Hand-over after visiting a home-fitness retailer

They want a spring chest expander that also serves for seated rowing, sit-ups and hand-grip training, for people who exercise in small flats. It is a cheap product: 50,000 a year.

**Use**
- Chest pulls use one hand at each end. Rowing and sit-ups use both hands and both feet. Changing over must need no tools.
- It must stretch at least 1 m beyond its resting length; tall users will go further. At 1 m the heaviest setting should pull 150 to 250 N.
- At least four load levels, each pulling squarely. Nothing may drop off when it hangs slack.
- The hand gripper closes 20 to 30 mm at 80 to 130 N, and survives a 450 N squeeze. Four fingers measure 70 mm across.
- Shoes are up to 90 mm wide and 60 mm high at the instep. A foot may lift with 100 N or push outward with 200 N.

**Strength**
- Everything that takes the pull, apart from the springs, must bear twice the full pull without breaking.
- A 100 kg user may stand on the foot supports while it lies on the floor.
- Nothing the hands hold may slide off under a 70 N endways pull.
- It should survive a 1 m fall onto a hard floor, and 10,000 full pulls.

**Size and surroundings**
- At rest it goes under a bed: 800 x 500 x 120 mm at most, and no more than 1.5 kg.
- Dry rooms, sweaty hands.

**Maker**
A plastics moulder that also forms wire and strip, with hand assembly. It has no moulds with unscrewing cores, and its spring coiler makes only closed end loops.

The designer's answer:

**What the three exercises ask for**

The chest pull sets the stretch. The brief asks for 1 m; I design for 1,100 mm, because tall users go further. Rowing sets the bending, since two hands pull far out on either side of the middle. The gripper needs a short, stiff stroke of its own that the long springs must not disturb. Standing and falling load the plastic in ways that no exercise does.

**Five springs between two handles**

Load steps come from taking springs off. Four springs would give four steps, but one or three of them would pull crookedly. Five can be arranged evenly about the middle at every count, so I use five, 21 mm apart.

Each is close-wound from 1.2 mm spring wire, 15 mm across, with 282 turns in a 338 mm body. The ends taper, which leaves the equivalent of 267 full-size turns. The rate is 81,500 x 1.2⁴ / (8 x 13.8³ x 267) = 0.030 N/mm. With about 3 N wound in, five springs pull 5 x (3 + 30) = 165 N at 1 m, and about 180 N at 1,100 mm.

A much shorter product is tempting. But half the turns at least doubles the rate, so five springs in the same wire would pull some 315 N at 1 m, well over the limit. The long body still leaves 700 mm between the handles' grip axes.

The spring's end is its weak point. A hook as wide as the body has a 6.9 mm lever: 36 N x 6.9 / 0.17 mm³ is about 1,460 MPa, or 66% of the wire's 2,200 MPa. I cone the ends down to an eye of 3.6 mm mean radius, which brings the nominal bending to about 760 MPa.

**Taking springs off without losing them**

An open hook straight onto the handle is cheapest, but a slack spring could fall off it. Each spring end therefore hangs in a clip, a loop of 0.8 mm spring strip whose long blade presses against the inside of its own hook. A thumb pushes the blade in and the eye slips round. The pull runs along the clip's back, so the blade stays unloaded.

The strip is 6 mm wide and the eye is just under 6 mm inside, so the clip's nose narrows to 3.5 mm. The clips hang on a 4 mm spring-steel rod, bared by notches in the handle's crossbar. If the rod carried the full pull alone between its buried ends, it would see 2,080 N·mm / 6.3 mm³, about 330 MPa.

**A gripper inside each handle**

A separate gripper would be another product in the box. Each handle already has a grip and a crossbar, so a sliding frame between them does the job. Compression springs behind the frame would lie between finger bar and grip, where the gap closes to 5 mm. I put four small extension springs ahead of it instead, on the same anchor rod and between the clips.

They give 0.96 N/mm each and are fitted 1.5 mm stretched, so closing takes 4 x 0.96 x 26.5 = 102 N. The slider travels 25 mm along rails on the handle's arms, from stops at the front to thick rail roots beside the grip. The main springs' load bypasses it.

**Two hands and two feet**

A handle has room for one hand, so rowing needs something wider. A bar passes through the far handle's hollow grip, and an axle with two pedals passes through the near one. Both are 16 mm steel tube; solid bars would add about 780 g and break the mass limit.

The bar is 414 mm long with a 1.2 mm wall. At full pull each hand puts 90 N at 158 mm from the middle: 14,200 N·mm / 192 mm³ = 74 MPa. The axle needs a 2 mm wall, because a thread at each end leaves about 1 mm under its root.

The pedals turn with the ankles. Flat soles under them lie level with the handle's collars, so a standing user's weight goes to the floor and not through the axle. Flexible straps go over the feet, and screwed knobs hold the pedals on.

A strap that fits the largest shoe lets a smaller one slip out at full pull, and the pedals then fly at the user. So a hook-and-loop tape, 16 mm wide and only 0.75 mm thick to bend easily, runs under each strap, out through a slot in either leg and back over the top, where its ends lap by 80 mm. Holding the lower end and pulling the upper one draws the tape down onto the instep.

The bar's soft grips are stretched on, 1 mm undersize over 70 mm, with a bead in a groove. That avoids a fastener and still lets the bar out.

**Making 50,000 a year**

This volume pays for steel moulds and automatic forming.

- Handles and sliders are ABS, moulded round their rods. They part in the middle plane and are cored from below. Side cores form the bores, which widen toward their ends for draft.
- Pedals are PP, with ribs thinner than the tread. The soft grips are TPE, moulded on a long core.
- The caps are ABS. Without unscrewing cores, their threads are tapped after moulding.
- Main springs come off the spring coiler, gripper springs off the wire former. The gripper springs need open hooks, because closed loops cannot go onto moulded-in rods.
- Clips are cut from coil and formed, with inside bends of four thicknesses.
- Straps are cut from plasticised PVC strip, slotted and arched hot. Their tapes are cut from hook-and-loop tape with hooks on one face and loops on the other.
- Tubes are sawn; the bar is grooved and chromed, the axle threaded and zinc-plated.

Wire, rod, strip, tube and tape are bought as stock. There are no bought screws or bearings.

**Putting it together**

Each slider is tilted onto one rail and pressed past the other. The gripper springs are hooked on, then the clips, then the main springs one by one. Axle and bar go through the grips. Pedals with their straps and threaded tapes, caps and bar grips follow from the ends.

**Check against the brief**

- **Stretch and pull:** the stretch is met, with 1,100 mm. The pull is met by calculation only; 165 N at 1 m is close enough to the 150 N limit that it must be measured.
- **Load levels:** met; five, without tools. Slack springs stay on: each clip's blade reaches 3 mm past the hook's tip and opens only inward.
- **Gripper:** met; 25 mm at 102 N, inside 20 to 30 mm and 80 to 130 N. At 450 N the finger bar sees about 20 MPa and the end stops about 24 MPa, of ABS's 42 MPa.
- **Fingers:** met; the slider's window is 78 mm wide, for 70 mm of fingers. Very large hands will find it tight.
- **Shoes:** met in size; 98 mm between the strap's legs for a 90 mm shoe, and about 73 mm of height in the middle for 60 mm. For smaller shoes the tape draws down to about 38 mm above the tread. Its hold against the 100 N lift, and on a small shoe at full pull, is to be tested. A tape left loose brings back the danger of flying pedals. Instructions alone don't cure that, so it stays open: the pedals need a heel strap or stop that holds the shoe without the tape.
- **Foot loads:** the lift is met by calculation at the strap's ends only; 100 N puts 3 MPa on the strap beside its holes and slots, where soft PVC bears about 10 MPa. The outward push is to be tested: 200 N puts 10 MPa on the key at the pedal's end, with bending on top that has still to be worked out.
- **Twice the pull:** met by calculation for the steel, in bending: bar 148 of 235 MPa, axle 70 MPa, rod about 660 MPa and clip about 700 MPa, both in spring steel, which bears over 1,200 MPa. The ABS handles and PP pedals are to be tested; the sharp ends of the handles' rails are the places to watch, and must first be rounded and their stress calculated.
- **Standing user:** met; even 1,000 N on one pedal is 1 MPa on its 980 mm² of sole. All of it on one bay of the tread, between two ribs, gives 1,000 x 13.7 / 8 / 90 mm³ = 19 MPa; PP yields at about 30 MPa.
- **Grips under 70 N:** to be tested. I estimate 80 N for the loosest fit after the rubber has relaxed.
- **Changing over:** caps unscrew by hand. Pushing a bar grip off with the handle's collar takes an estimated 100 N, to be tested; that is the price of having no fastener.
- **Fall:** not met by calculation. Ribs under both ends of the arms help, but I estimate about 60 MPa there against the 42 MPa that ABS bears slowly. Whitening or a slight set is possible. The arms' ends must be thickened until that stays under 42 MPa, at some cost in weight; the size has to be worked out, and then tried in a 1 m drop.
- **10,000 full pulls:** to be tested. At 1,100 mm the coils bear 735 MPa nominal, or 825 MPa with curvature, about 38% of the wire's strength. Handbooks allow 36% for 100,000 pulls. Longer pulls may still set the springs; the test must find from what stretch, and take the handles, pedals and clips through the same 10,000. With 232 turns the coils would bear 45%, and I estimate 12,000 pulls. A spring that breaks at full stretch whips at the user, so that margin is too thin. The fifty turns more cost 60 mm, 100 g and 35 N of pull at 1 m.
- **Size and mass:** met as drawn; 758 x 420 x 104 mm and 1.4 kg, with the springs counted as round wire and not as the solid sleeves that stand for their coils in the model. With the bar slid to one side it is 438 mm wide. About 100 g is left for thicker arms and the heel straps or stops; to be weighed.
- **Sweaty hands:** to be tested; the bar is chromed and the other steel zinc-plated. Electroplating can embrittle hard steel, so the springs need wire that is coated before coiling, and the clips and anchor rods must be baked after plating.
- **Cheap:** not costed; moulds, stock and hand assembly have to be priced before release.

**Still to be changed**

The model that follows still has the thin arm ends and the sharp rail ends, and no heel strap or stop on its pedals. All three hold up its release.

design.py (build123d, millimetres) builds the pieces and their assembly, and ends with product, the parts list, where each made piece names the folder of its shop programs. Its other words: bodies: what moves as one, the first standing still; joins: how the copies of a body hold; joints: a tree, each at 0 in the pose drawn; holds_by: the pair that keeps a setting, or hand, or load; flexible: thin and springy; stops: copies that meet at the end of a range; springs: their two ends; order: each copy with the way it comes from, and how far; show: about six seconds of the product at work; stands: false if it is held, hung or bolted down; carries: the load of its use; yearly: how many are made in a year; spec: the ratings, loads, sizes and flows of such a product; turn: leaves its place by turning.

FILE: design.py
"""Three-in-one spring exerciser: chest expander, rower and hand gripper."""
from math import atan2, cos, degrees, hypot, pi, radians, sqrt, tan

from build123d import *


PULL, SQUEEZE, WEIGHT = 180, 450, 1000  # N: the rated pull, a hand's full grip and a standing user
THRUST = 200  # N: a foot that pushes its pedal outward
STRETCH = 1100  # a tall user's spread arms; a rowing stroke is 800
DRAFT, CORE_DRAFT = 1.5, 0.5  # outside walls; bores, ribs and pockets
WALL, SKIN, RIB_T, PLAY = 2.5, 3, 1.8, 0.3

# Tube of the pull bar and the axle
TUBE_D = 16
BAR_WALL, AXLE_WALL, TUBE_CHAMFER = 1.2, 2, 0.4
BORE_D = TUBE_D + 0.4  # handles and pedals run on the 16 mm stock tube
SEAT_D, SEAT_L, LEAD_IN = TUBE_D - 1, 70, 3  # a grip is stretched onto the bar, and pushed off with the handle's collar
RING_X, RING_R, RING_H = 6, 2.5, 0.4  # its bead catches in a groove there
AXLE_PITCH, AXLE_THREAD = 1.5, 15.5  # the caps screw onto M16 x 1.5
PILOT_D, PILOT_L = 14, 3 * AXLE_PITCH  # and tighten against the axle's plain pilot

# Handle: the anchor rod lies on the X axis, the grip toward -Y
HANDLE_W, HANDLE_T, ARM_W, EDGE_R = 110, 11, 6.5, 2.5
PALM_Y, WINDOW_Y, CROSSBAR_IN, CROSSBAR_OUT = -130, -120, -7.5, 10.5
ARM_X, WINDOW_R = 54.5, 12
NECK_X, NECK_Y, NECK_R = 56, -15, 60
EAR_X, EAR_Y, EAR_R = 62, 12, 9
COLLAR_R, COLLAR_W = 14.5, 4
PALM = [(45, 13.5), (38, 12), (26, 11), (14, 11.5), (0, 12.5)]  # radii along the grip
FLARE_W, FLARE = 5.5, [(-125, 26), (-114, 16.5), (-96, 9.5)]  # depths along the arms
ANCHOR_D, NOTCH_W, CLIP_NOTCH, HOOK_NOTCH = 4, 7, 4, 5.5  # the notches reach so far past the rod's axis
CLIP_NOTCH_R, HOOK_NOTCH_R = 1.5, 3
ANCHOR_L, ARM_WALL, POCKET_Y = 102, 2.2, -116.5
RAIL_X, RAIL_T, RAIL_R, ROOT_X = 45.5, 3, 7, 44
STOP_X, STOP_L, STOP_T = 42.5, 10, 6
SPRINGS, SPRING_PITCH = 5, 21
MAIN_XS = [(k - (SPRINGS - 1) / 2) * SPRING_PITCH for k in range(SPRINGS)]
GRIPPER_XS = [x + SPRING_PITCH / 2 for x in MAIN_XS[:-1]]

# Slider: its rod lies on the X axis, the finger bar toward -Y
SLIDER_Y, STROKE = -32, 25
SLIDER_W, SLIDER_BACK_W, SLIDER_L, SLIDER_T = 97, 95, 54, 10
FINGER_W, FINGER_L, FINGER_R, FINGER_BAR = 78, 25, 5, 15
FINGER_Y = FINGER_BAR / 2 - SLIDER_L
SWELL, SWELL_W, SWELL_R, FINGER_END_R = 1.5, 40, 100, 1
BEAD_D, BEAD_L, FRAME_Y, ROD_D = 7, 96, -2, 3
BEAD_NOTCH_W, BEAD_NOTCH_R = 8, 1
FINGER_BORE, FRAME_SUNK = 8, 1
ROD_L, BARB, BARB_LAND = 80, 2, 0.5
BUMPER_X, BUMPER_W, BUMPER = 45, 4, 0.5
GROOVE_X, GROOVE_T = RAIL_X - PLAY, RAIL_T + 2 * PLAY
LIP_Y = FINGER_Y + FINGER_BAR / 2 - WALL  # where the grooves' lower lips end

# Ribs under both ends of the handle's arms, which bend most there in a fall on the end of the bar or axle
GUSSET_Y, GUSSET_RAMP = SLIDER_Y - STROKE + LIP_Y - PLAY, 6
KEEL_H, KEEL_R, KEEL_YS = 3, 30, (-70, -26, -10, 4)  # the corners of its side view along the arm
KEEL_Z, KEEL_ROOT_Z = -HANDLE_T / 2 - KEEL_H, EDGE_R - HANDLE_T / 2
KEEL_X, KEEL_INSET, RIB_R = ARM_X - ARM_W - RIB_T, 0.2, 1

# Main spring: close-wound with 3 N of initial tension, 0.030 N/mm; five pull 180 N at full stretch,
# where the coils bear 735 MPa of shear and the small eyes 900 MPa of bending, in wire of 2200 MPa
MAIN_D, MAIN_TIP_D = 15, 6.5
MAIN_WIRE, MAIN_TURNS, CONE_TURNS = 1.2, 282, 18
ELBOW_R, EYE_TAIL = 2 * MAIN_WIRE, 1.8  # the last coil turns up into the eye
TIP_R = (MAIN_TIP_D - MAIN_WIRE) / 2
EYE_R, EYE_LAG = hypot(TIP_R, ELBOW_R), degrees(atan2(ELBOW_R, TIP_R))
MAIN_L = (MAIN_TURNS - EYE_LAG / 180) * MAIN_WIRE

# Gripper spring: 0.96 N/mm, fitted stretched by the preload; four close at 100 N
GRIPPER_D = 12
GRIPPER_WIRE, GRIPPER_TURNS, GRIPPER_PRELOAD = 1.1, 12, 1.5
HOOK_R = 2.8  # its hooks are small enough to pass between each rod and the back of its notch
GRIPPER_L = (ANCHOR_D + ROD_D) / 2 + GRIPPER_WIRE - SLIDER_Y
GRIPPER_FREE = GRIPPER_L - GRIPPER_PRELOAD
GRIPPER_R, HOOK_ELBOW_R = (GRIPPER_D - GRIPPER_WIRE) / 2, 2 * GRIPPER_WIRE
CURL_TIP_R = sqrt(HOOK_R ** 2 - HOOK_ELBOW_R ** 2)
CURL_R, HOOK_LAG = (GRIPPER_R + CURL_TIP_R) / 2, degrees(atan2(HOOK_ELBOW_R, CURL_TIP_R))
COILS_L = (GRIPPER_TURNS + 1 - HOOK_LAG / 180) * GRIPPER_WIRE
CURL_Z, SHANK_L = (GRIPPER_L - COILS_L) / 2, (GRIPPER_FREE - COILS_L) / 2 - HOOK_ELBOW_R - HOOK_R

# Clip
CLIP_L, CLIP_W, NOSE_W, NOSE_TAPER = 50, 6, 3.5, 4
CLIP_T, CLIP_HOOK, CLIP_BLADE, BLADE_ANGLE = 0.8, 6, 39, 1.3
CLIP_R = 4 * CLIP_T  # the least bend in hard strip
CLIP_BACK = CLIP_L - 2 * (CLIP_R + CLIP_T)

# Bar grip
GRIP_X, GRIP_L, GRIP_D = 106, 104, 23
RIDGE_X, RIDGE_PITCH, RIDGE_H = 28, 24, 2.5
VENT_D, SLEEVE_D, MOUTH_D = 4, TUBE_D + 0.2, TUBE_D + 0.6

# Pedal, foot strap and axle cap
PEDAL_W, PEDAL_L, CROWN = 96, 86, 11
HUB_L, HUB_R, RIBS, END_PLAY = 98, 10.5, 5, 0.5
SOLE_L, SOLE = 70, COLLAR_R
STRAP_W, STRAP_R, STRAP_LEAN = 28, HUB_L / 2, 13  # it leans toward the toes, square to the instep
STRAP_T, STRAP_LEG = 1.5, 38
TAPE_W, TAPE_T, TAPE_Z, LAP_Z = 16, 0.75, 50, 75  # heights above the axle at which it passes the strap, and above which its ends lap
KEY_W, KEY_TOP, LUG_T, LUG_H = 8, HUB_R + PLAY, 1.2, 2.5
KEY_X = STRAP_R + STRAP_T + PLAY + LUG_T
CAP_L, CAP_NECK_D, CAP_HEAD_D, CAP_HEAD_T, CAP_FLANGE_T = 17, 21, 27, 4, 3
CAP_SLOPE, CAP_DEPTH = 0.3, CAP_L - SKIN
CAP_CORE_D, CAP_THREAD = TUBE_D - AXLE_PITCH, 11.5

# Places in the product; each link bears on the next: anchor rod, clip, spring's eye
AXIS_Z = COLLAR_R
PEDAL_X = HANDLE_W / 2 + END_PLAY + KEY_X
CAP_X = PEDAL_X + KEY_X + END_PLAY
AXLE_L, BAR_L = 2 * (CAP_X + CAP_DEPTH), 2 * (GRIP_X + GRIP_L - SKIN)
BAR_PLAY = GRIP_X - HANDLE_W / 2
GRIPPER_Y = SLIDER_Y - (ROD_D + GRIPPER_WIRE) / 2
CLIP_Y = CLIP_R - ANCHOR_D / 2
EYE_Y = CLIP_Y + CLIP_BACK + CLIP_R + sqrt((EYE_R - MAIN_WIRE / 2) ** 2 - (NOSE_W / 2) ** 2) - EYE_R
MAIN_Y = EYE_Y + EYE_R + ELBOW_R
SPAN = 2 * (MAIN_Y - PALM_Y) + MAIN_L

FORWARD, BACKWARD = (Align.CENTER, Align.MIN), (Align.CENTER, Align.MAX)  # a shape runs from its place toward +Y, -Y


def both_sides(points):
    """A symmetric outline from its right half."""
    return [*points, *[(-x, y) for x, y in reversed(points) if x]]


def corners(sketch, x):
    """The corners that lie x to either side of the middle."""
    return sketch.vertices().filter_by(lambda v: abs(abs(v.X) - x) < 0.001)


def walls(body):
    """The upright faces, which take the draft."""
    return body.faces() - body.faces().filter_by(Plane.XY)


def coil_r(turns):
    """A main spring's mean radius so many turns from its tip: the cone runs smoothly into the body."""
    return TIP_R + (MAIN_D - MAIN_TIP_D) / 2 * (1 - (1 - turns / CONE_TURNS) ** 2)


def stock(d, length):
    """A length of rod along X."""
    with BuildPart() as piece:
        with BuildSketch(Plane.YZ):
            Circle(d / 2)
        extrude(amount=length / 2, both=True)
    return piece.part


def ringed(d, length):
    """The outside of a tube, or a seat for it, along X, with a ring groove near each end."""
    with BuildPart() as piece:
        with BuildSketch(Plane.XZ):
            Rectangle(length, d / 2, align=FORWARD)
            with Locations(both_sides([(length / 2 - RING_X, d / 2 - RING_H + RING_R)])):
                Circle(RING_R, mode=Mode.SUBTRACT)
        revolve(axis=Axis.X)
    return piece.part


def bore(length, d=BORE_D):
    """A cored bore along X, drafted from its middle to both ends."""
    rim = d / 2 + length / 2 * tan(radians(CORE_DRAFT))
    with BuildPart() as room:
        with BuildSketch(Plane.XZ):
            Polygon(*both_sides([(length / 2, 0), (length / 2, rim), (0, d / 2)]), align=None)
        revolve(axis=Axis.X)
    return room.part


def make_handle():
    end, underside, keel_root = HANDLE_W / 2, Plane.XY.offset(KEEL_Z), Plane.XY.offset(KEEL_ROOT_Z)
    with BuildPart() as handle:
        # Arms and crossbar, with an ear at each corner
        with BuildSketch() as frame:
            ear = [(EAR_X, EAR_Y), (MAIN_XS[-1] + NOTCH_W / 4, EAR_Y), (MAIN_XS[-1] - NOTCH_W / 4, CROSSBAR_OUT)]
            Polygon(*both_sides([(ARM_X, PALM_Y), (NECK_X, NECK_Y), *ear]), align=None)
            fillet(corners(frame, NECK_X), NECK_R)
            fillet(corners(frame, EAR_X), EAR_R)
            with BuildSketch(mode=Mode.SUBTRACT) as window:
                Polygon(*both_sides([(ARM_X - ARM_W, WINDOW_Y), (NECK_X - ARM_W, CROSSBAR_IN)]), align=None)
                fillet(window.vertices(), WINDOW_R)
        extrude(amount=HANDLE_T / 2)
        draft(walls(handle), Plane.XY, DRAFT)
        fillet(handle.edges().group_by(Axis.Z)[-1], EDGE_R)
        # Notches bare the anchor rod: outward for the clips, inward for the gripper springs
        with BuildSketch():
            with Locations([(x, -CLIP_NOTCH) for x in MAIN_XS]):
                RectangleRounded(NOTCH_W, 2 * EAR_Y, CLIP_NOTCH_R, align=FORWARD)
            with Locations([(x, HOOK_NOTCH) for x in GRIPPER_XS]):
                RectangleRounded(NOTCH_W, 2 * EAR_Y, HOOK_NOTCH_R, align=BACKWARD)
        extrude(amount=HANDLE_T, taper=-DRAFT, mode=Mode.SUBTRACT)
        # Rails for the slider; their thick roots end its stroke
        for x, y, thick in ((RAIL_X, SLIDER_Y, RAIL_T), (ROOT_X, SLIDER_Y - SLIDER_L - BUMPER - STROKE, STOP_T)):
            with BuildSketch():
                with Locations((0, y)):
                    Rectangle(2 * (RAIL_X + ARM_W), y - PALM_Y, align=BACKWARD)
                with Locations((0, WINDOW_Y)):
                    RectangleRounded(2 * x, -WINDOW_Y, RAIL_R, align=FORWARD, mode=Mode.SUBTRACT)
            extrude(amount=thick / 2)
        mirror(about=Plane.XY)
        # Stops under the slider's corners, against which the springs hold it
        with BuildSketch(Plane.XY.offset(-STOP_T / 2)):
            with Locations(both_sides([(STOP_X + STOP_L / 2, SLIDER_Y)])):
                Rectangle(STOP_L, STOP_L, align=BACKWARD)
        extrude(amount=(STOP_T + RAIL_T) / 2)
        # A gusset under each rail's root runs out short of the slider's lower lip at full stroke
        with BuildPart() as gussets:
            with BuildSketch(Plane.YZ.offset(RAIL_X)):
                Polygon((PALM_Y, -HANDLE_T / 2), (GUSSET_Y - GUSSET_RAMP, -HANDLE_T / 2), (GUSSET_Y, -RAIL_T / 2), (PALM_Y, -RAIL_T / 2), align=None)
            extrude(amount=ARM_X - ARM_W / 2 - RAIL_X)
            draft(gussets.faces().sort_by(Axis.X)[0], Plane.XY.offset(-RAIL_T / 2), -DRAFT)
            fillet(gussets.faces().sort_by(Axis.X)[0].edges().sort_by(Axis.Z)[:-1], RIB_R)
            mirror(about=Plane.YZ)
        # A keel deepens each arm's neck, and runs out under the ear
        with BuildPart() as keels:
            with BuildSketch(keel_root):
                offset(frame.sketch, -KEEL_INSET, mode=Mode.ADD)
                split(bisect_by=Plane.YZ.offset(KEEL_X))
            extrude(amount=-HANDLE_T)
            draft(walls(keels), keel_root, -DRAFT)
            with BuildSketch(Plane.YZ) as side:
                Polygon(*zip(KEEL_YS, (KEEL_ROOT_Z, KEEL_Z, KEEL_Z, KEEL_ROOT_Z)), align=None)
                fillet(side.vertices().group_by(Axis.Y)[0], KEEL_R)
            extrude(amount=EAR_X, mode=Mode.INTERSECT)
            fillet(keels.edges(Select.NEW), RIB_R)
            mirror(about=Plane.YZ)
        # The arms rise toward the grip
        with BuildPart():
            for y, deep in FLARE:
                with BuildSketch(Plane.XZ.offset(-y)):
                    with Locations((ARM_X - ARM_W / 2, 0)):
                        Ellipse(FLARE_W / 2, deep / 2)
            loft()
            split(bisect_by=Plane.XY)
            mirror(about=Plane.YZ)
        # Grip: a palm swell, two waists and a collar at each end
        with BuildSketch(Plane.XZ.offset(-PALM_Y)):
            with BuildLine():
                palm = Spline(*both_sides([(end - COLLAR_W, COLLAR_R), *PALM]), tangents=[(-1, 0), (-1, 0)])
                right = TangentArc(palm @ 0, (end, COLLAR_R - COLLAR_W), tangent=(1, 0))
                left = TangentArc(palm @ 1, (-end, COLLAR_R - COLLAR_W), tangent=(-1, 0))
                Polyline(right @ 1, (end, 0), (-end, 0), left @ 1)
            make_face()
        revolve(axis=Axis((0, PALM_Y, 0), (1, 0, 0)))
        with Locations((0, PALM_Y)):
            add(bore(HANDLE_W), mode=Mode.SUBTRACT)
        # Arms and ears are cored from their undersides, clear of the collars, the notches and the rod
        with BuildPart(mode=Mode.SUBTRACT) as pockets:
            with BuildSketch(underside) as pocket:
                offset(frame.sketch, -ARM_WALL, mode=Mode.ADD)
                split(bisect_by=Plane.YZ.offset(ARM_X - ARM_W))
                with Locations((0, POCKET_Y)):
                    Rectangle(HANDLE_W, COLLAR_R, align=BACKWARD, mode=Mode.SUBTRACT)
                with Locations((0, -CLIP_NOTCH - WALL)):
                    Rectangle(2 * (MAIN_XS[-1] + WALL) + NOTCH_W, 2 * EAR_Y, align=FORWARD, mode=Mode.SUBTRACT)
                RectangleRounded(ANCHOR_L + 2 * RIB_T, ANCHOR_D + 2 * WALL, WALL, mode=Mode.SUBTRACT)
                fillet(corners(pocket, ARM_X - ARM_W).filter_by_position(Axis.Y, NECK_Y, EAR_Y), WALL / 2)
            extrude(amount=HANDLE_T / 2 - SKIN - KEEL_Z)
            draft(walls(pockets), underside, CORE_DRAFT)
            mirror(about=Plane.YZ)
        add(make_anchor_rod(), mode=Mode.SUBTRACT)
    return handle.part


def make_slider():
    r, lip = FINGER_BAR / 2, GROOVE_T / 2
    outline = [(SLIDER_BACK_W / 2, FINGER_Y), (SLIDER_W / 2, FRAME_Y)]
    window = [(FINGER_W / 2, FINGER_Y + r - FRAME_SUNK), (FINGER_W / 2, FINGER_Y + r + FINGER_L)]
    with BuildPart() as slider:
        # Frame round the window
        with BuildSketch() as frame:
            Polygon(*both_sides(outline), align=None)
            Polygon(*both_sides(window), align=None, mode=Mode.SUBTRACT)
            fillet(corners(frame, FINGER_W / 2), FINGER_R)
        extrude(amount=SLIDER_T / 2)
        draft(walls(slider), Plane.XY, DRAFT)
        fillet(slider.edges().group_by(Axis.Z)[-1].filter_by_position(Axis.X, -GROOVE_X, GROOVE_X), EDGE_R)
        # Flat bumpers at the back corners meet the rails' roots
        with BuildSketch():
            with Locations(both_sides([(BUMPER_X, -SLIDER_L - BUMPER)])):
                Rectangle(BUMPER_W, BUMPER_W, align=FORWARD)
        extrude(amount=STOP_T / 2)
        mirror(about=Plane.XY)
        # The round finger bar swells in the middle
        with BuildSketch(Plane.XZ.offset(-FINGER_Y)) as half:
            Polygon(*both_sides([(SLIDER_BACK_W / 2, 0), (SLIDER_BACK_W / 2, r), (SWELL_W / 2, r), (0, r + SWELL)]), align=None)
            fillet(corners(half, 0) + corners(half, SWELL_W / 2), SWELL_R)
            fillet(corners(half, SLIDER_BACK_W / 2).group_by(Axis.Y)[-1], FINGER_END_R)
        revolve(axis=Axis((0, FINGER_Y, 0), (1, 0, 0)))
        # It is cored from both ends into a closed tube, which neither twists nor has an edge
        with Locations((0, FINGER_Y)):
            add(bore(SLIDER_W, FINGER_BORE), mode=Mode.SUBTRACT)
        # Bead round the rod, notched for the springs' hooks
        add(stock(BEAD_D, BEAD_L))
        with BuildSketch() as notches:
            with Locations([(x, 0) for x in GRIPPER_XS]):
                RectangleRounded(BEAD_NOTCH_W, 2 * HOOK_NOTCH, BEAD_NOTCH_R)
        extrude(amount=SLIDER_T, taper=-DRAFT, both=True, mode=Mode.SUBTRACT)
        # Grooves for the rails; the lower lip's ramp springs the handle's arms apart
        with BuildSketch(Plane.XZ):
            Polygon((GROOVE_X, lip), (GROOVE_X, -lip), (RAIL_X + BARB, -lip), (RAIL_X + BARB, -lip - BARB_LAND),
                    (GROOVE_X, -SLIDER_T / 2), (GROOVE_X, -FINGER_BAR), (SLIDER_W, -FINGER_BAR), (SLIDER_W, lip), align=None)
            mirror(about=Plane.YZ)
        extrude(amount=SLIDER_L + SWELL, both=True, mode=Mode.SUBTRACT)
        # Shoulders under the corners meet the handle's stops, and the lower lips end at the finger bar
        with BuildSketch(Plane.XY.offset(lip)) as shoulders:
            with Locations(both_sides([(STOP_X - PLAY + STOP_L / 2, 0)])):
                Rectangle(STOP_L, 2 * STOP_L)
            with Locations(both_sides([(GROOVE_X + STOP_L / 2, LIP_Y)])):
                Rectangle(STOP_L, FINGER_BAR, align=BACKWARD)
        extrude(amount=-SLIDER_T, mode=Mode.SUBTRACT)
        # The frame is cored from below and ribbed, short of the finger bar
        with BuildSketch(Plane.XY.offset(-SLIDER_T / 2)):
            offset(frame.sketch, -WALL, mode=Mode.ADD)
            Rectangle(2 * (GROOVE_X - RIB_T), SLIDER_L - FINGER_BAR - WALL, align=BACKWARD, mode=Mode.INTERSECT)
            offset(notches.faces() + shoulders.faces(), WALL, mode=Mode.SUBTRACT)
            with Locations([(x, 0) for x in GRIPPER_XS]):
                Rectangle(RIB_T, 2 * SLIDER_L, mode=Mode.SUBTRACT)
        extrude(amount=SLIDER_T - SKIN, taper=CORE_DRAFT, mode=Mode.SUBTRACT)
        add(make_slider_rod(), mode=Mode.SUBTRACT)
    return slider.part


def make_anchor_rod():
    return stock(ANCHOR_D, ANCHOR_L)


def make_slider_rod():
    return stock(ROD_D, ROD_L)


def make_pull_bar():
    with BuildPart() as bar:
        add(ringed(TUBE_D, BAR_L))
        add(stock(TUBE_D - 2 * BAR_WALL, BAR_L), mode=Mode.SUBTRACT)
        chamfer(bar.faces().filter_by(Plane.YZ).edges(), TUBE_CHAMFER)
    return bar.part


def make_axle():
    with BuildPart() as axle:
        # At each end a plain pilot, and a chamfer that starts the thread
        add(stock(TUBE_D, AXLE_L - 2 * PILOT_L))
        chamfer(axle.faces().filter_by(Plane.YZ).edges(), (TUBE_D - PILOT_D) / 2)
        add(stock(PILOT_D, AXLE_L))
        add(stock(TUBE_D - 2 * AXLE_WALL, AXLE_L), mode=Mode.SUBTRACT)
    return axle.part


def make_main_spring():
    half, cone = MAIN_WIRE / 2, [(coil_r(turns), turns * MAIN_WIRE) for turns in (-0.5, CONE_TURNS / 2, CONE_TURNS)]
    with BuildPart() as spring:
        with BuildSketch(Plane.XZ):
            with BuildLine():
                inner, outer = [ThreePointArc([(r + side, z) for r, z in cone]) for side in (-half, half)]
                Polyline(inner @ 1, (MAIN_D / 2 - MAIN_WIRE, MAIN_L / 2), (MAIN_D / 2, MAIN_L / 2), outer @ 1)
                Line(inner @ 0, outer @ 0)
            make_face()
        revolve(axis=Axis.Z)
        mirror(about=Plane.XY.offset(MAIN_L / 2))
        # Eyes, shut to less than the clip's thickness
        for way, z in ((-1, 0), (1, MAIN_L)):
            top = z + way * ELBOW_R
            with BuildLine() as eye:
                tail = Line((-EYE_R, 0, top - way * EYE_TAIL), (-EYE_R, 0, top))
                TangentArc((-EYE_R, 0, top), (EYE_R, 0, top), tangent=(0, 0, way))
                TangentArc((EYE_R, 0, top), Vector(TIP_R, 0, z).rotate(Axis.Z, -way * EYE_LAG), tangent=(0, 0, -way))
            with BuildSketch(Plane(tail @ 0)):
                Circle(half)
            sweep(path=eye.line)
    return spring.part

def make_gripper_spring():
    middle, hook_z = Plane.XY.offset(GRIPPER_L / 2), CURL_Z - HOOK_ELBOW_R - SHANK_L
    with BuildPart() as spring:
        # A small open hook, its shank, and the half turn by which the end coil curls in to it
        with BuildLine():
            hook = ThreePointArc((-HOOK_R, 0, hook_z), (0, 0, hook_z - HOOK_R), (HOOK_R, 0, hook_z))
            shank = Line(hook @ 1, (HOOK_R, 0, hook_z + SHANK_L))
            elbow = TangentArc(shank @ 1, Vector(CURL_TIP_R, 0, CURL_Z).rotate(Axis.Z, HOOK_LAG), tangent=(0, 0, 1))
            JernArc(elbow @ 1, elbow % 1, CURL_R, 180)
        with BuildSketch(Plane(hook @ 0)):
            Circle(GRIPPER_WIRE / 2)
        sweep()
        with BuildSketch(middle):
            Circle(GRIPPER_D / 2)
            Circle(GRIPPER_D / 2 - GRIPPER_WIRE, mode=Mode.SUBTRACT)
        extrude(amount=CURL_Z + GRIPPER_WIRE / 4 - GRIPPER_L / 2)
        add(spring.part.rotate(Axis(middle.origin, (1, 0, 0)), 180))
    return spring.part

def make_clip():
    r, nose_y = CLIP_R + CLIP_T / 2, CLIP_BACK - CLIP_HOOK
    with BuildPart() as clip:
        # Hook, back, heel and blade; the blade presses on the inside of the hook's tip
        with BuildLine(Plane.YZ) as path:
            Line((nose_y, -r), (CLIP_BACK, -r))
            CenterArc((CLIP_BACK, 0), r, -90, 180)
            Line((CLIP_BACK, r), (0, r))
            heel = CenterArc((0, 0), r, 90, 180 + BLADE_ANGLE)
            PolarLine(heel @ 1, CLIP_BLADE, direction=heel % 1)
        with BuildSketch(Plane((0, nose_y, -r), x_dir=(1, 0, 0), z_dir=(0, 1, 0))):
            Rectangle(CLIP_W, CLIP_T)
        sweep(path=path.line)
        # The nose narrows, to lie in the crown of the spring's eye
        with BuildSketch():
            Polygon(*both_sides([(CLIP_W / 2, -CLIP_L), (CLIP_W / 2, nose_y - NOSE_TAPER), (NOSE_W / 2, nose_y), (NOSE_W / 2, CLIP_L)]), align=None)
        extrude(amount=CLIP_L, both=True, mode=Mode.INTERSECT)
    return clip.part


def make_bar_grip():
    seat_x = GRIP_L - SKIN - SEAT_L
    with BuildPart() as grip:
        # Four ridges with finger hollows between them
        for x in range(0, GRIP_L + 1, RIDGE_PITCH // 6):
            rise = RIDGE_H * cos(pi * (x - RIDGE_X) / RIDGE_PITCH) ** 4 if x > RIDGE_X - RIDGE_PITCH / 2 else 0
            with BuildSketch(Plane.YZ.offset(x)):
                with Locations((-rise / 2, 0)):
                    Ellipse((GRIP_D + rise) / 2, GRIP_D / 2)
        loft()
        fillet(grip.faces().sort_by(Axis.X)[-1].edges(), 1.5)
        # Beaded seat for the tube, vented through the end
        add(ringed(SEAT_D, 2 * (GRIP_L - SKIN)), mode=Mode.SUBTRACT)
        add(stock(VENT_D, 2 * GRIP_L), mode=Mode.SUBTRACT)
        # Ahead of the seat the drafted sleeve slips over the tube, and the rowing hand squeezes it tight
        with BuildSketch(Plane.XZ):
            Polygon((0, 0), (seat_x, 0), (seat_x, SEAT_D / 2), (seat_x - LEAD_IN, SLEEVE_D / 2), (0, MOUTH_D / 2), align=None)
        revolve(axis=Axis.X, mode=Mode.SUBTRACT)
    return grip.part


def make_pedal():
    edge, top = PEDAL_L / 2 - WALL / 3, CROWN - WALL / 2
    with BuildPart() as pedal:
        # Side walls and ribs run from the tread to a flat sole, which takes a standing user's weight to the floor
        with BuildSketch(Plane.YZ):
            with BuildLine():
                tread = ThreePointArc((-edge, 0), (0, top), (edge, 0))
                Polyline(*both_sides([(edge, 0), (SOLE_L / 2, -SOLE)]))
            make_face()
        extrude(amount=PEDAL_W / 2, both=True)
        pitch = (PEDAL_W - 2 * WALL + RIB_T) / (RIBS + 1)
        with BuildSketch(Plane.XY.offset(-SOLE)):
            with GridLocations(pitch, 0, RIBS + 1, 1):
                Rectangle(pitch - RIB_T, PEDAL_L)
        extrude(amount=SOLE + CROWN, taper=CORE_DRAFT, mode=Mode.SUBTRACT)
        # Crowned tread with blunt edges, on its saddle
        with BuildSketch(Plane.YZ):
            SlotArc(tread, WALL)
            Rectangle(PEDAL_L, 3 * CROWN, mode=Mode.INTERSECT)
            Trapezoid(2 * HUB_R + 2 * top * tan(radians(DRAFT)), top, 90 + DRAFT, align=FORWARD)
        extrude(amount=PEDAL_W / 2, both=True)
        # Hub; at each end a key keeps the strap over the tread, and a lug keeps it on the key
        add(stock(2 * HUB_R, HUB_L))
        with BuildSketch(Plane.XZ):
            Rectangle(2 * KEY_X, KEY_TOP, align=FORWARD)
            with Locations(both_sides([(KEY_X - LUG_T / 2, KEY_TOP)])):
                Rectangle(LUG_T, LUG_H, align=FORWARD)
        extrude(amount=KEY_W / 2, both=True)
        add(bore(2 * KEY_X), mode=Mode.SUBTRACT)
    return pedal.part


def make_foot_strap():
    with BuildPart() as strap:
        with BuildSketch(Plane.XZ):
            SlotCenterToCenter(2 * STRAP_LEG, 2 * (STRAP_R + STRAP_T), rotation=90)
            SlotCenterToCenter(2 * STRAP_LEG, 2 * STRAP_R, rotation=90, mode=Mode.SUBTRACT)
        extrude(amount=STRAP_W, both=True)
        # Round ends, each with a keyed hole for the axle
        with BuildSketch(Plane.YZ):
            SlotCenterPoint((0, STRAP_R), (0, 0), STRAP_W)
            Circle(BORE_D / 2, mode=Mode.SUBTRACT)
            Rectangle(KEY_W + PLAY, KEY_TOP + PLAY, rotation=-STRAP_LEAN, align=FORWARD, mode=Mode.SUBTRACT)
            # A slot in each leg lets the tape through
            with Locations((0, TAPE_Z + TAPE_T / 2)):
                Rectangle(TAPE_W + 2 * PLAY, TAPE_T + 2 * PLAY, mode=Mode.SUBTRACT)
        extrude(amount=HUB_L, both=True, mode=Mode.INTERSECT)
    return strap.part


def make_strap_tape():
    over, under = STRAP_R + STRAP_T, STRAP_R - PLAY
    with BuildPart() as tape:
        # Drawn closed: a band round the strap's arch, its lapped ends on top, and the room for the arch itself
        for outer, inner, z, mode in (
            (over + TAPE_T, under - TAPE_T, TAPE_Z, Mode.ADD),
            (over + 2 * TAPE_T, under, LAP_Z, Mode.ADD),
            (over, under, TAPE_Z + TAPE_T, Mode.SUBTRACT),
        ):
            with BuildSketch(Plane.XZ):
                with Locations((0, STRAP_LEG)):
                    Circle(outer)
                    Circle(inner, mode=Mode.SUBTRACT)
                with Locations((0, z)):
                    Rectangle(4 * STRAP_R, 2 * STRAP_R, align=FORWARD, mode=Mode.INTERSECT)
            extrude(amount=TAPE_W / 2, both=True, mode=mode)
    return tape.part


def make_axle_cap():
    head = CAP_L - CAP_HEAD_T
    with BuildPart() as cap:
        # A spool-shaped knob, whose flange keeps the pedal on the axle
        with BuildSketch(Plane.XZ) as half:
            Polygon((0, 0), (CAP_L, 0), (CAP_L - CAP_SLOPE, CAP_HEAD_D / 2), (head, CAP_HEAD_D / 2), (head - CAP_SLOPE, CAP_NECK_D / 2),
                    (CAP_FLANGE_T + CAP_SLOPE, CAP_NECK_D / 2), (CAP_FLANGE_T, COLLAR_R), (0, COLLAR_R), align=None)
            fillet(half.vertices().filter_by_position(Axis.Y, CAP_NECK_D / 2, COLLAR_R), 1)
        revolve(axis=Axis.X)
        # Blind M16 x 1.5 thread; the axle's pilot bears on its floor, so that the pedal keeps its end play
        add(stock(CAP_CORE_D, 2 * CAP_DEPTH), mode=Mode.SUBTRACT)
        add(stock(TUBE_D, 2 * CAP_THREAD), mode=Mode.SUBTRACT)
    return cap.part


if __name__ == "__main__":
    handle, slider, anchor_rod, slider_rod = make_handle(), make_slider(), make_anchor_rod(), make_slider_rod()
    main_spring, gripper_spring, clip = make_main_spring(), make_gripper_spring(), make_clip()
    grip, pedal, strap, tape, cap = make_bar_grip(), make_pedal(), make_foot_strap(), make_strap_tape(), make_axle_cap()
    axle, bar = Pos(0, 0, AXIS_Z), Pos(0, SPAN, AXIS_Z)
    anchors = [axle * Pos(Y=-PALM_Y), bar * Pos(Y=PALM_Y) * Rot(Z=180)]
    pedals = [axle * Pos(X=x) for x in (-PEDAL_X, PEDAL_X)]
    assembly = Compound(children=[
        *[anchor * handle for anchor in anchors],  # Handle
        *[anchor * anchor_rod for anchor in anchors],  # Anchor rod
        *[anchor * Pos(Y=SLIDER_Y) * slider for anchor in anchors],  # Slider
        *[anchor * Pos(Y=SLIDER_Y) * slider_rod for anchor in anchors],  # Slider rod
        *[anchor * Pos(x, GRIPPER_Y) * Rot(-90, 0, -90) * gripper_spring for anchor in anchors for x in GRIPPER_XS],  # Gripper spring
        *[anchor * Pos(x, CLIP_Y) * clip for anchor in anchors for x in MAIN_XS],  # Clip
        *[anchors[0] * Pos(x, MAIN_Y) * Rot(X=-90) * main_spring for x in MAIN_XS],  # Main spring
        bar * make_pull_bar(),  # Pull bar-1
        *[bar * Rot(Y=turn) * Pos(X=GRIP_X) * grip for turn in (180, 0)],  # Bar grip
        axle * make_axle(),  # Axle-1
        *[place * pedal for place in pedals],  # Pedal
        *[place * Rot(X=STRAP_LEAN) * strap for place in pedals],  # Foot strap
        *[place * Rot(X=STRAP_LEAN) * tape for place in pedals],  # Strap tape
        *[axle * Rot(Y=turn) * Pos(X=CAP_X) * cap for turn in (180, 0)],  # Axle cap
    ])


def near(x, y):
    """A point of the foot handle, from its anchor rod."""
    return [x, y - PALM_Y, AXIS_Z]


def far(x, y):
    """The same point of the pull handle."""
    return [-x, SPAN + PALM_Y - y, AXIS_Z]


def row(name, xs, n=1):
    """The copies of a piece in the nth row."""
    return [f"{name}-{(n - 1) * len(xs) + k + 1}" for k in range(len(xs))]


def thread(male, start, end):
    """The axle's M16 x 1.5, along X."""
    return {"male": male, "d": TUBE_D, "pitch": AXLE_PITCH, "from": [start, 0, 0], "to": [end, 0, 0]}


def put(copies, way=(0, 0, 1), travel=35):
    return {"put": copies, "from": way, "travel": travel}


def handle_steps(n):
    """Handle n, moulded on its rod, gets its slider, gripper springs and clips."""
    return [
        # Handle and slider come out of their moulds with the rods in them
        {"put": [f"Anchor rod-{n}"]},
        put([f"Handle-{n}"]),
        {"group": f"slider {n}", "steps": [{"put": [f"Slider rod-{n}"]}, put([f"Slider-{n}"])]},
        put([f"@slider {n}"]),  # tilted onto one rail, then pressed past the other
        # With the slider drawn back, each spring is hooked on the anchor rod from below and swung up, then stretched onto the slider's rod
        put(row("Gripper spring", GRIPPER_XS, n)),
        put(row("Clip", MAIN_XS, n)),  # each is hooked on upright, its blade pressed in, and swung down
    ]


product = {
    "name": "Spring chest expander",
    "yearly": 50000,
    "pieces": {
        "Handle": {"folder": "handle", "material": "ABS", "finish": "black plastic"},
        "Anchor rod": {"folder": "anchor_rod", "material": "spring steel", "finish": "zinc steel"},
        "Slider": {"folder": "slider", "material": "ABS", "finish": "#e8231c plastic"},
        "Slider rod": {"folder": "slider_rod", "material": "steel C45", "finish": "zinc steel"},
        "Gripper spring": {"folder": "gripper_spring", "material": "spring steel", "finish": "zinc steel", "flexible": True},
        "Clip": {"folder": "clip", "material": "spring steel", "finish": "zinc steel", "flexible": True},
        "Main spring": {"folder": "main_spring", "material": "spring steel", "finish": "zinc steel"},
        "Pull bar": {"folder": "pull_bar", "material": "mild steel S235", "finish": "chrome"},
        "Bar grip": {"folder": "bar_grip", "material": "TPE", "finish": "black plastic"},  # 60 Shore A
        "Axle": {"folder": "axle", "material": "mild steel S235", "finish": "zinc steel",
                 "threads": [thread(True, way * (AXLE_L / 2 - PILOT_L), way * (AXLE_L / 2 - AXLE_THREAD)) for way in (-1, 1)]},
        "Pedal": {"folder": "pedal", "material": "PP", "finish": "black plastic"},
        "Foot strap": {"folder": "foot_strap", "material": "PVC", "finish": "black plastic", "flexible": True},  # a plasticised grade
        "Strap tape": {"folder": "strap_tape", "material": "PP", "finish": "black plastic", "flexible": True},  # hook-and-loop, its loops outward
        "Axle cap": {"folder": "axle_cap", "material": "ABS", "finish": "black plastic", "threads": [thread(False, 0, CAP_THREAD)]},
    },
    "bodies": {
        # Clips and gripper springs go with their handle, but are free to swing on its rod
        "foot handle": ["Handle-1", "Anchor rod-1", *row("Clip", MAIN_XS), *row("Gripper spring", GRIPPER_XS)],
        "pull handle": ["Handle-2", "Anchor rod-2", *row("Clip", MAIN_XS, 2), *row("Gripper spring", GRIPPER_XS, 2)],
        "near slider": ["Slider-1", "Slider rod-1"],
        "far slider": ["Slider-2", "Slider rod-2"],
        "bar": ["Pull bar-1", "Bar grip-1", "Bar grip-2"],
        "axle": ["Axle-1", "Axle cap-1", "Axle cap-2"],
        "left pedal": ["Pedal-1", "Foot strap-1", "Strap tape-1"],
        "right pedal": ["Pedal-2", "Foot strap-2", "Strap tape-2"],
    },
    "joins": [
        *[join for n in (1, 2) for join in (
            [f"Handle-{n}", f"Anchor rod-{n}", "overmould"],
            [f"Slider-{n}", f"Slider rod-{n}", "overmould"],
            [f"Slider-{n}", f"Handle-{n}", "snap"],  # its lips catch under the rails and still slide along them
            [f"Bar grip-{n}", "Pull bar-1", "press"],  # its seat is stretched on, and its bead also catches in the bar's groove
        )],
        # Each eye passes its clip's sprung blade, and then hangs loose in it like a link
        *[[spring, clip, "snap"] for clips in (row("Clip", MAIN_XS), row("Clip", MAIN_XS, 2)[::-1]) for spring, clip in zip(row("Main spring", MAIN_XS), clips)],
    ],
    "joints": [
        # The pull goes any way that the hands guide it, from closed coils to the end of the user's reach
        {"name": "pull", "type": "slide", "on": "foot handle", "moves": "pull handle", "at": far(0, 0), "axis": [0, 1, 0], "range": [0, STRETCH], "holds_by": "hand"},
        {"name": "near squeeze", "type": "slide", "on": "foot handle", "moves": "near slider", "at": near(0, SLIDER_Y), "axis": [0, -1, 0], "range": [0, STROKE]},
        {"name": "far squeeze", "type": "slide", "on": "pull handle", "moves": "far slider", "at": far(0, SLIDER_Y), "axis": [0, 1, 0], "range": [0, STROKE]},
        # Bar and axle draw right out once a grip is pushed off or a cap unscrewed; axle and pedals also float by their end play
        {"name": "bar", "type": "turn-slide", "on": "pull handle", "moves": "bar", "at": far(0, PALM_Y), "axis": [1, 0, 0], "range": [-BAR_PLAY, BAR_PLAY]},
        {"name": "axle", "type": "hinge", "on": "foot handle", "moves": "axle", "at": near(0, PALM_Y), "axis": [1, 0, 0]},
        # The pedals swing free, and it is the feet that hold them
        *[{"name": name, "type": "hinge", "on": "axle", "moves": name, "at": near(x, PALM_Y), "axis": [1, 0, 0], "holds_by": "hand"}
          for name, x in (("left pedal", -PEDAL_X), ("right pedal", PEDAL_X))],
    ],
    "stops": [
        *[{"joint": joint, "at": at, "between": [f"Slider-{n}", f"Handle-{n}"]} for n, joint in ((1, "near squeeze"), (2, "far squeeze")) for at in (0, STROKE)],
        *[{"joint": "bar.slide", "at": at, "between": [f"Bar grip-{n}", "Handle-2"]} for n, at in ((1, BAR_PLAY), (2, -BAR_PLAY))],
    ],
    "springs": [
        *[{"copy": copy, "from": ["foot handle", near(x, EYE_Y)], "to": ["pull handle", far(-x, EYE_Y)]} for copy, x in zip(row("Main spring", MAIN_XS), MAIN_XS)],
        *[{"copy": copy, "from": [fixed, at(x, GRIPPER_Y + GRIPPER_L)], "to": [moving, at(x, GRIPPER_Y)]}
          for n, at, fixed, moving in ((1, near, "foot handle", "near slider"), (2, far, "pull handle", "far slider"))
          for copy, x in zip(row("Gripper spring", GRIPPER_XS, n), GRIPPER_XS)],
    ],
    "order": [
        {"put": row("Main spring", MAIN_XS)},
        # The springs are hooked in one by one, square to their clips: the eye runs along the blade and round into the hook
        *[step for n, at, side in ((1, near, -1), (2, far, 1)) for step in (
            {"group": f"handle {n}", "steps": handle_steps(n)},
            {"put": [f"@handle {n}"], "turn": {"at": at(0, EYE_Y), "axis": [1, 0, 0], "angle": -90 * side},
             "path": [[0, 0, 3], [0, side, 0], [0, 0, 12], [0, 10 * side, 0]]},
        )],
        put(["Axle-1", "Pull bar-1"], (1, 0, 0), BAR_L),
        *[step for n, way in ((1, (-1, 0, 0)), (2, (1, 0, 0))) for step in (
            # The strap's ends are spread, passed over the lugs and let down onto the keys; the tape is threaded through its slots and closed on top
            {"group": f"pedal {n}", "steps": [{"put": [f"Pedal-{n}"]}, put([f"Foot strap-{n}"]), put([f"Strap tape-{n}"])]},
            put([f"@pedal {n}"], way, HUB_L + 2 * CAP_L),
            put([f"Axle cap-{n}"], way, CAP_L),
            put([f"Bar grip-{n}"], way, GRIP_L),
        )],
    ],
    "show": [
        {"move": {"pull": 600}, "seconds": 1.8},
        {"move": {"pull": 0}, "seconds": 1.8},
        {"move": {"near squeeze": STROKE, "far squeeze": STROKE}, "seconds": 1.2},
        {"move": {"near squeeze": 0, "far squeeze": 0}, "seconds": 1.2},
    ],
    "carries": [
        *[{"on": [f"{name}-1", f"{name}-2"], "newtons": PULL, "way": [0, way, 0]} for name, way in (("Bar grip", 1), ("Pedal", -1))],
        {"on": ["Pedal-1", "Pedal-2"], "newtons": WEIGHT},  # with their soles flat on the floor
    ],
    "stands": False,
    "spec": {
        "grams": 1400,
        "work": [{"drive": joint, "by": by, "out": joint, "travel": travel}
                 for joint, by, travel in (("pull", "arm", STRETCH), ("near squeeze", "hand", STROKE), ("far squeeze", "hand", STROKE))],
        "loads": [*[{"joint": joint, "newtons": SQUEEZE} for joint in ("near squeeze", "far squeeze")],
                  {"on": "Axle cap-2", "newtons": THRUST, "way": [1, 0, 0]}],
    },
}
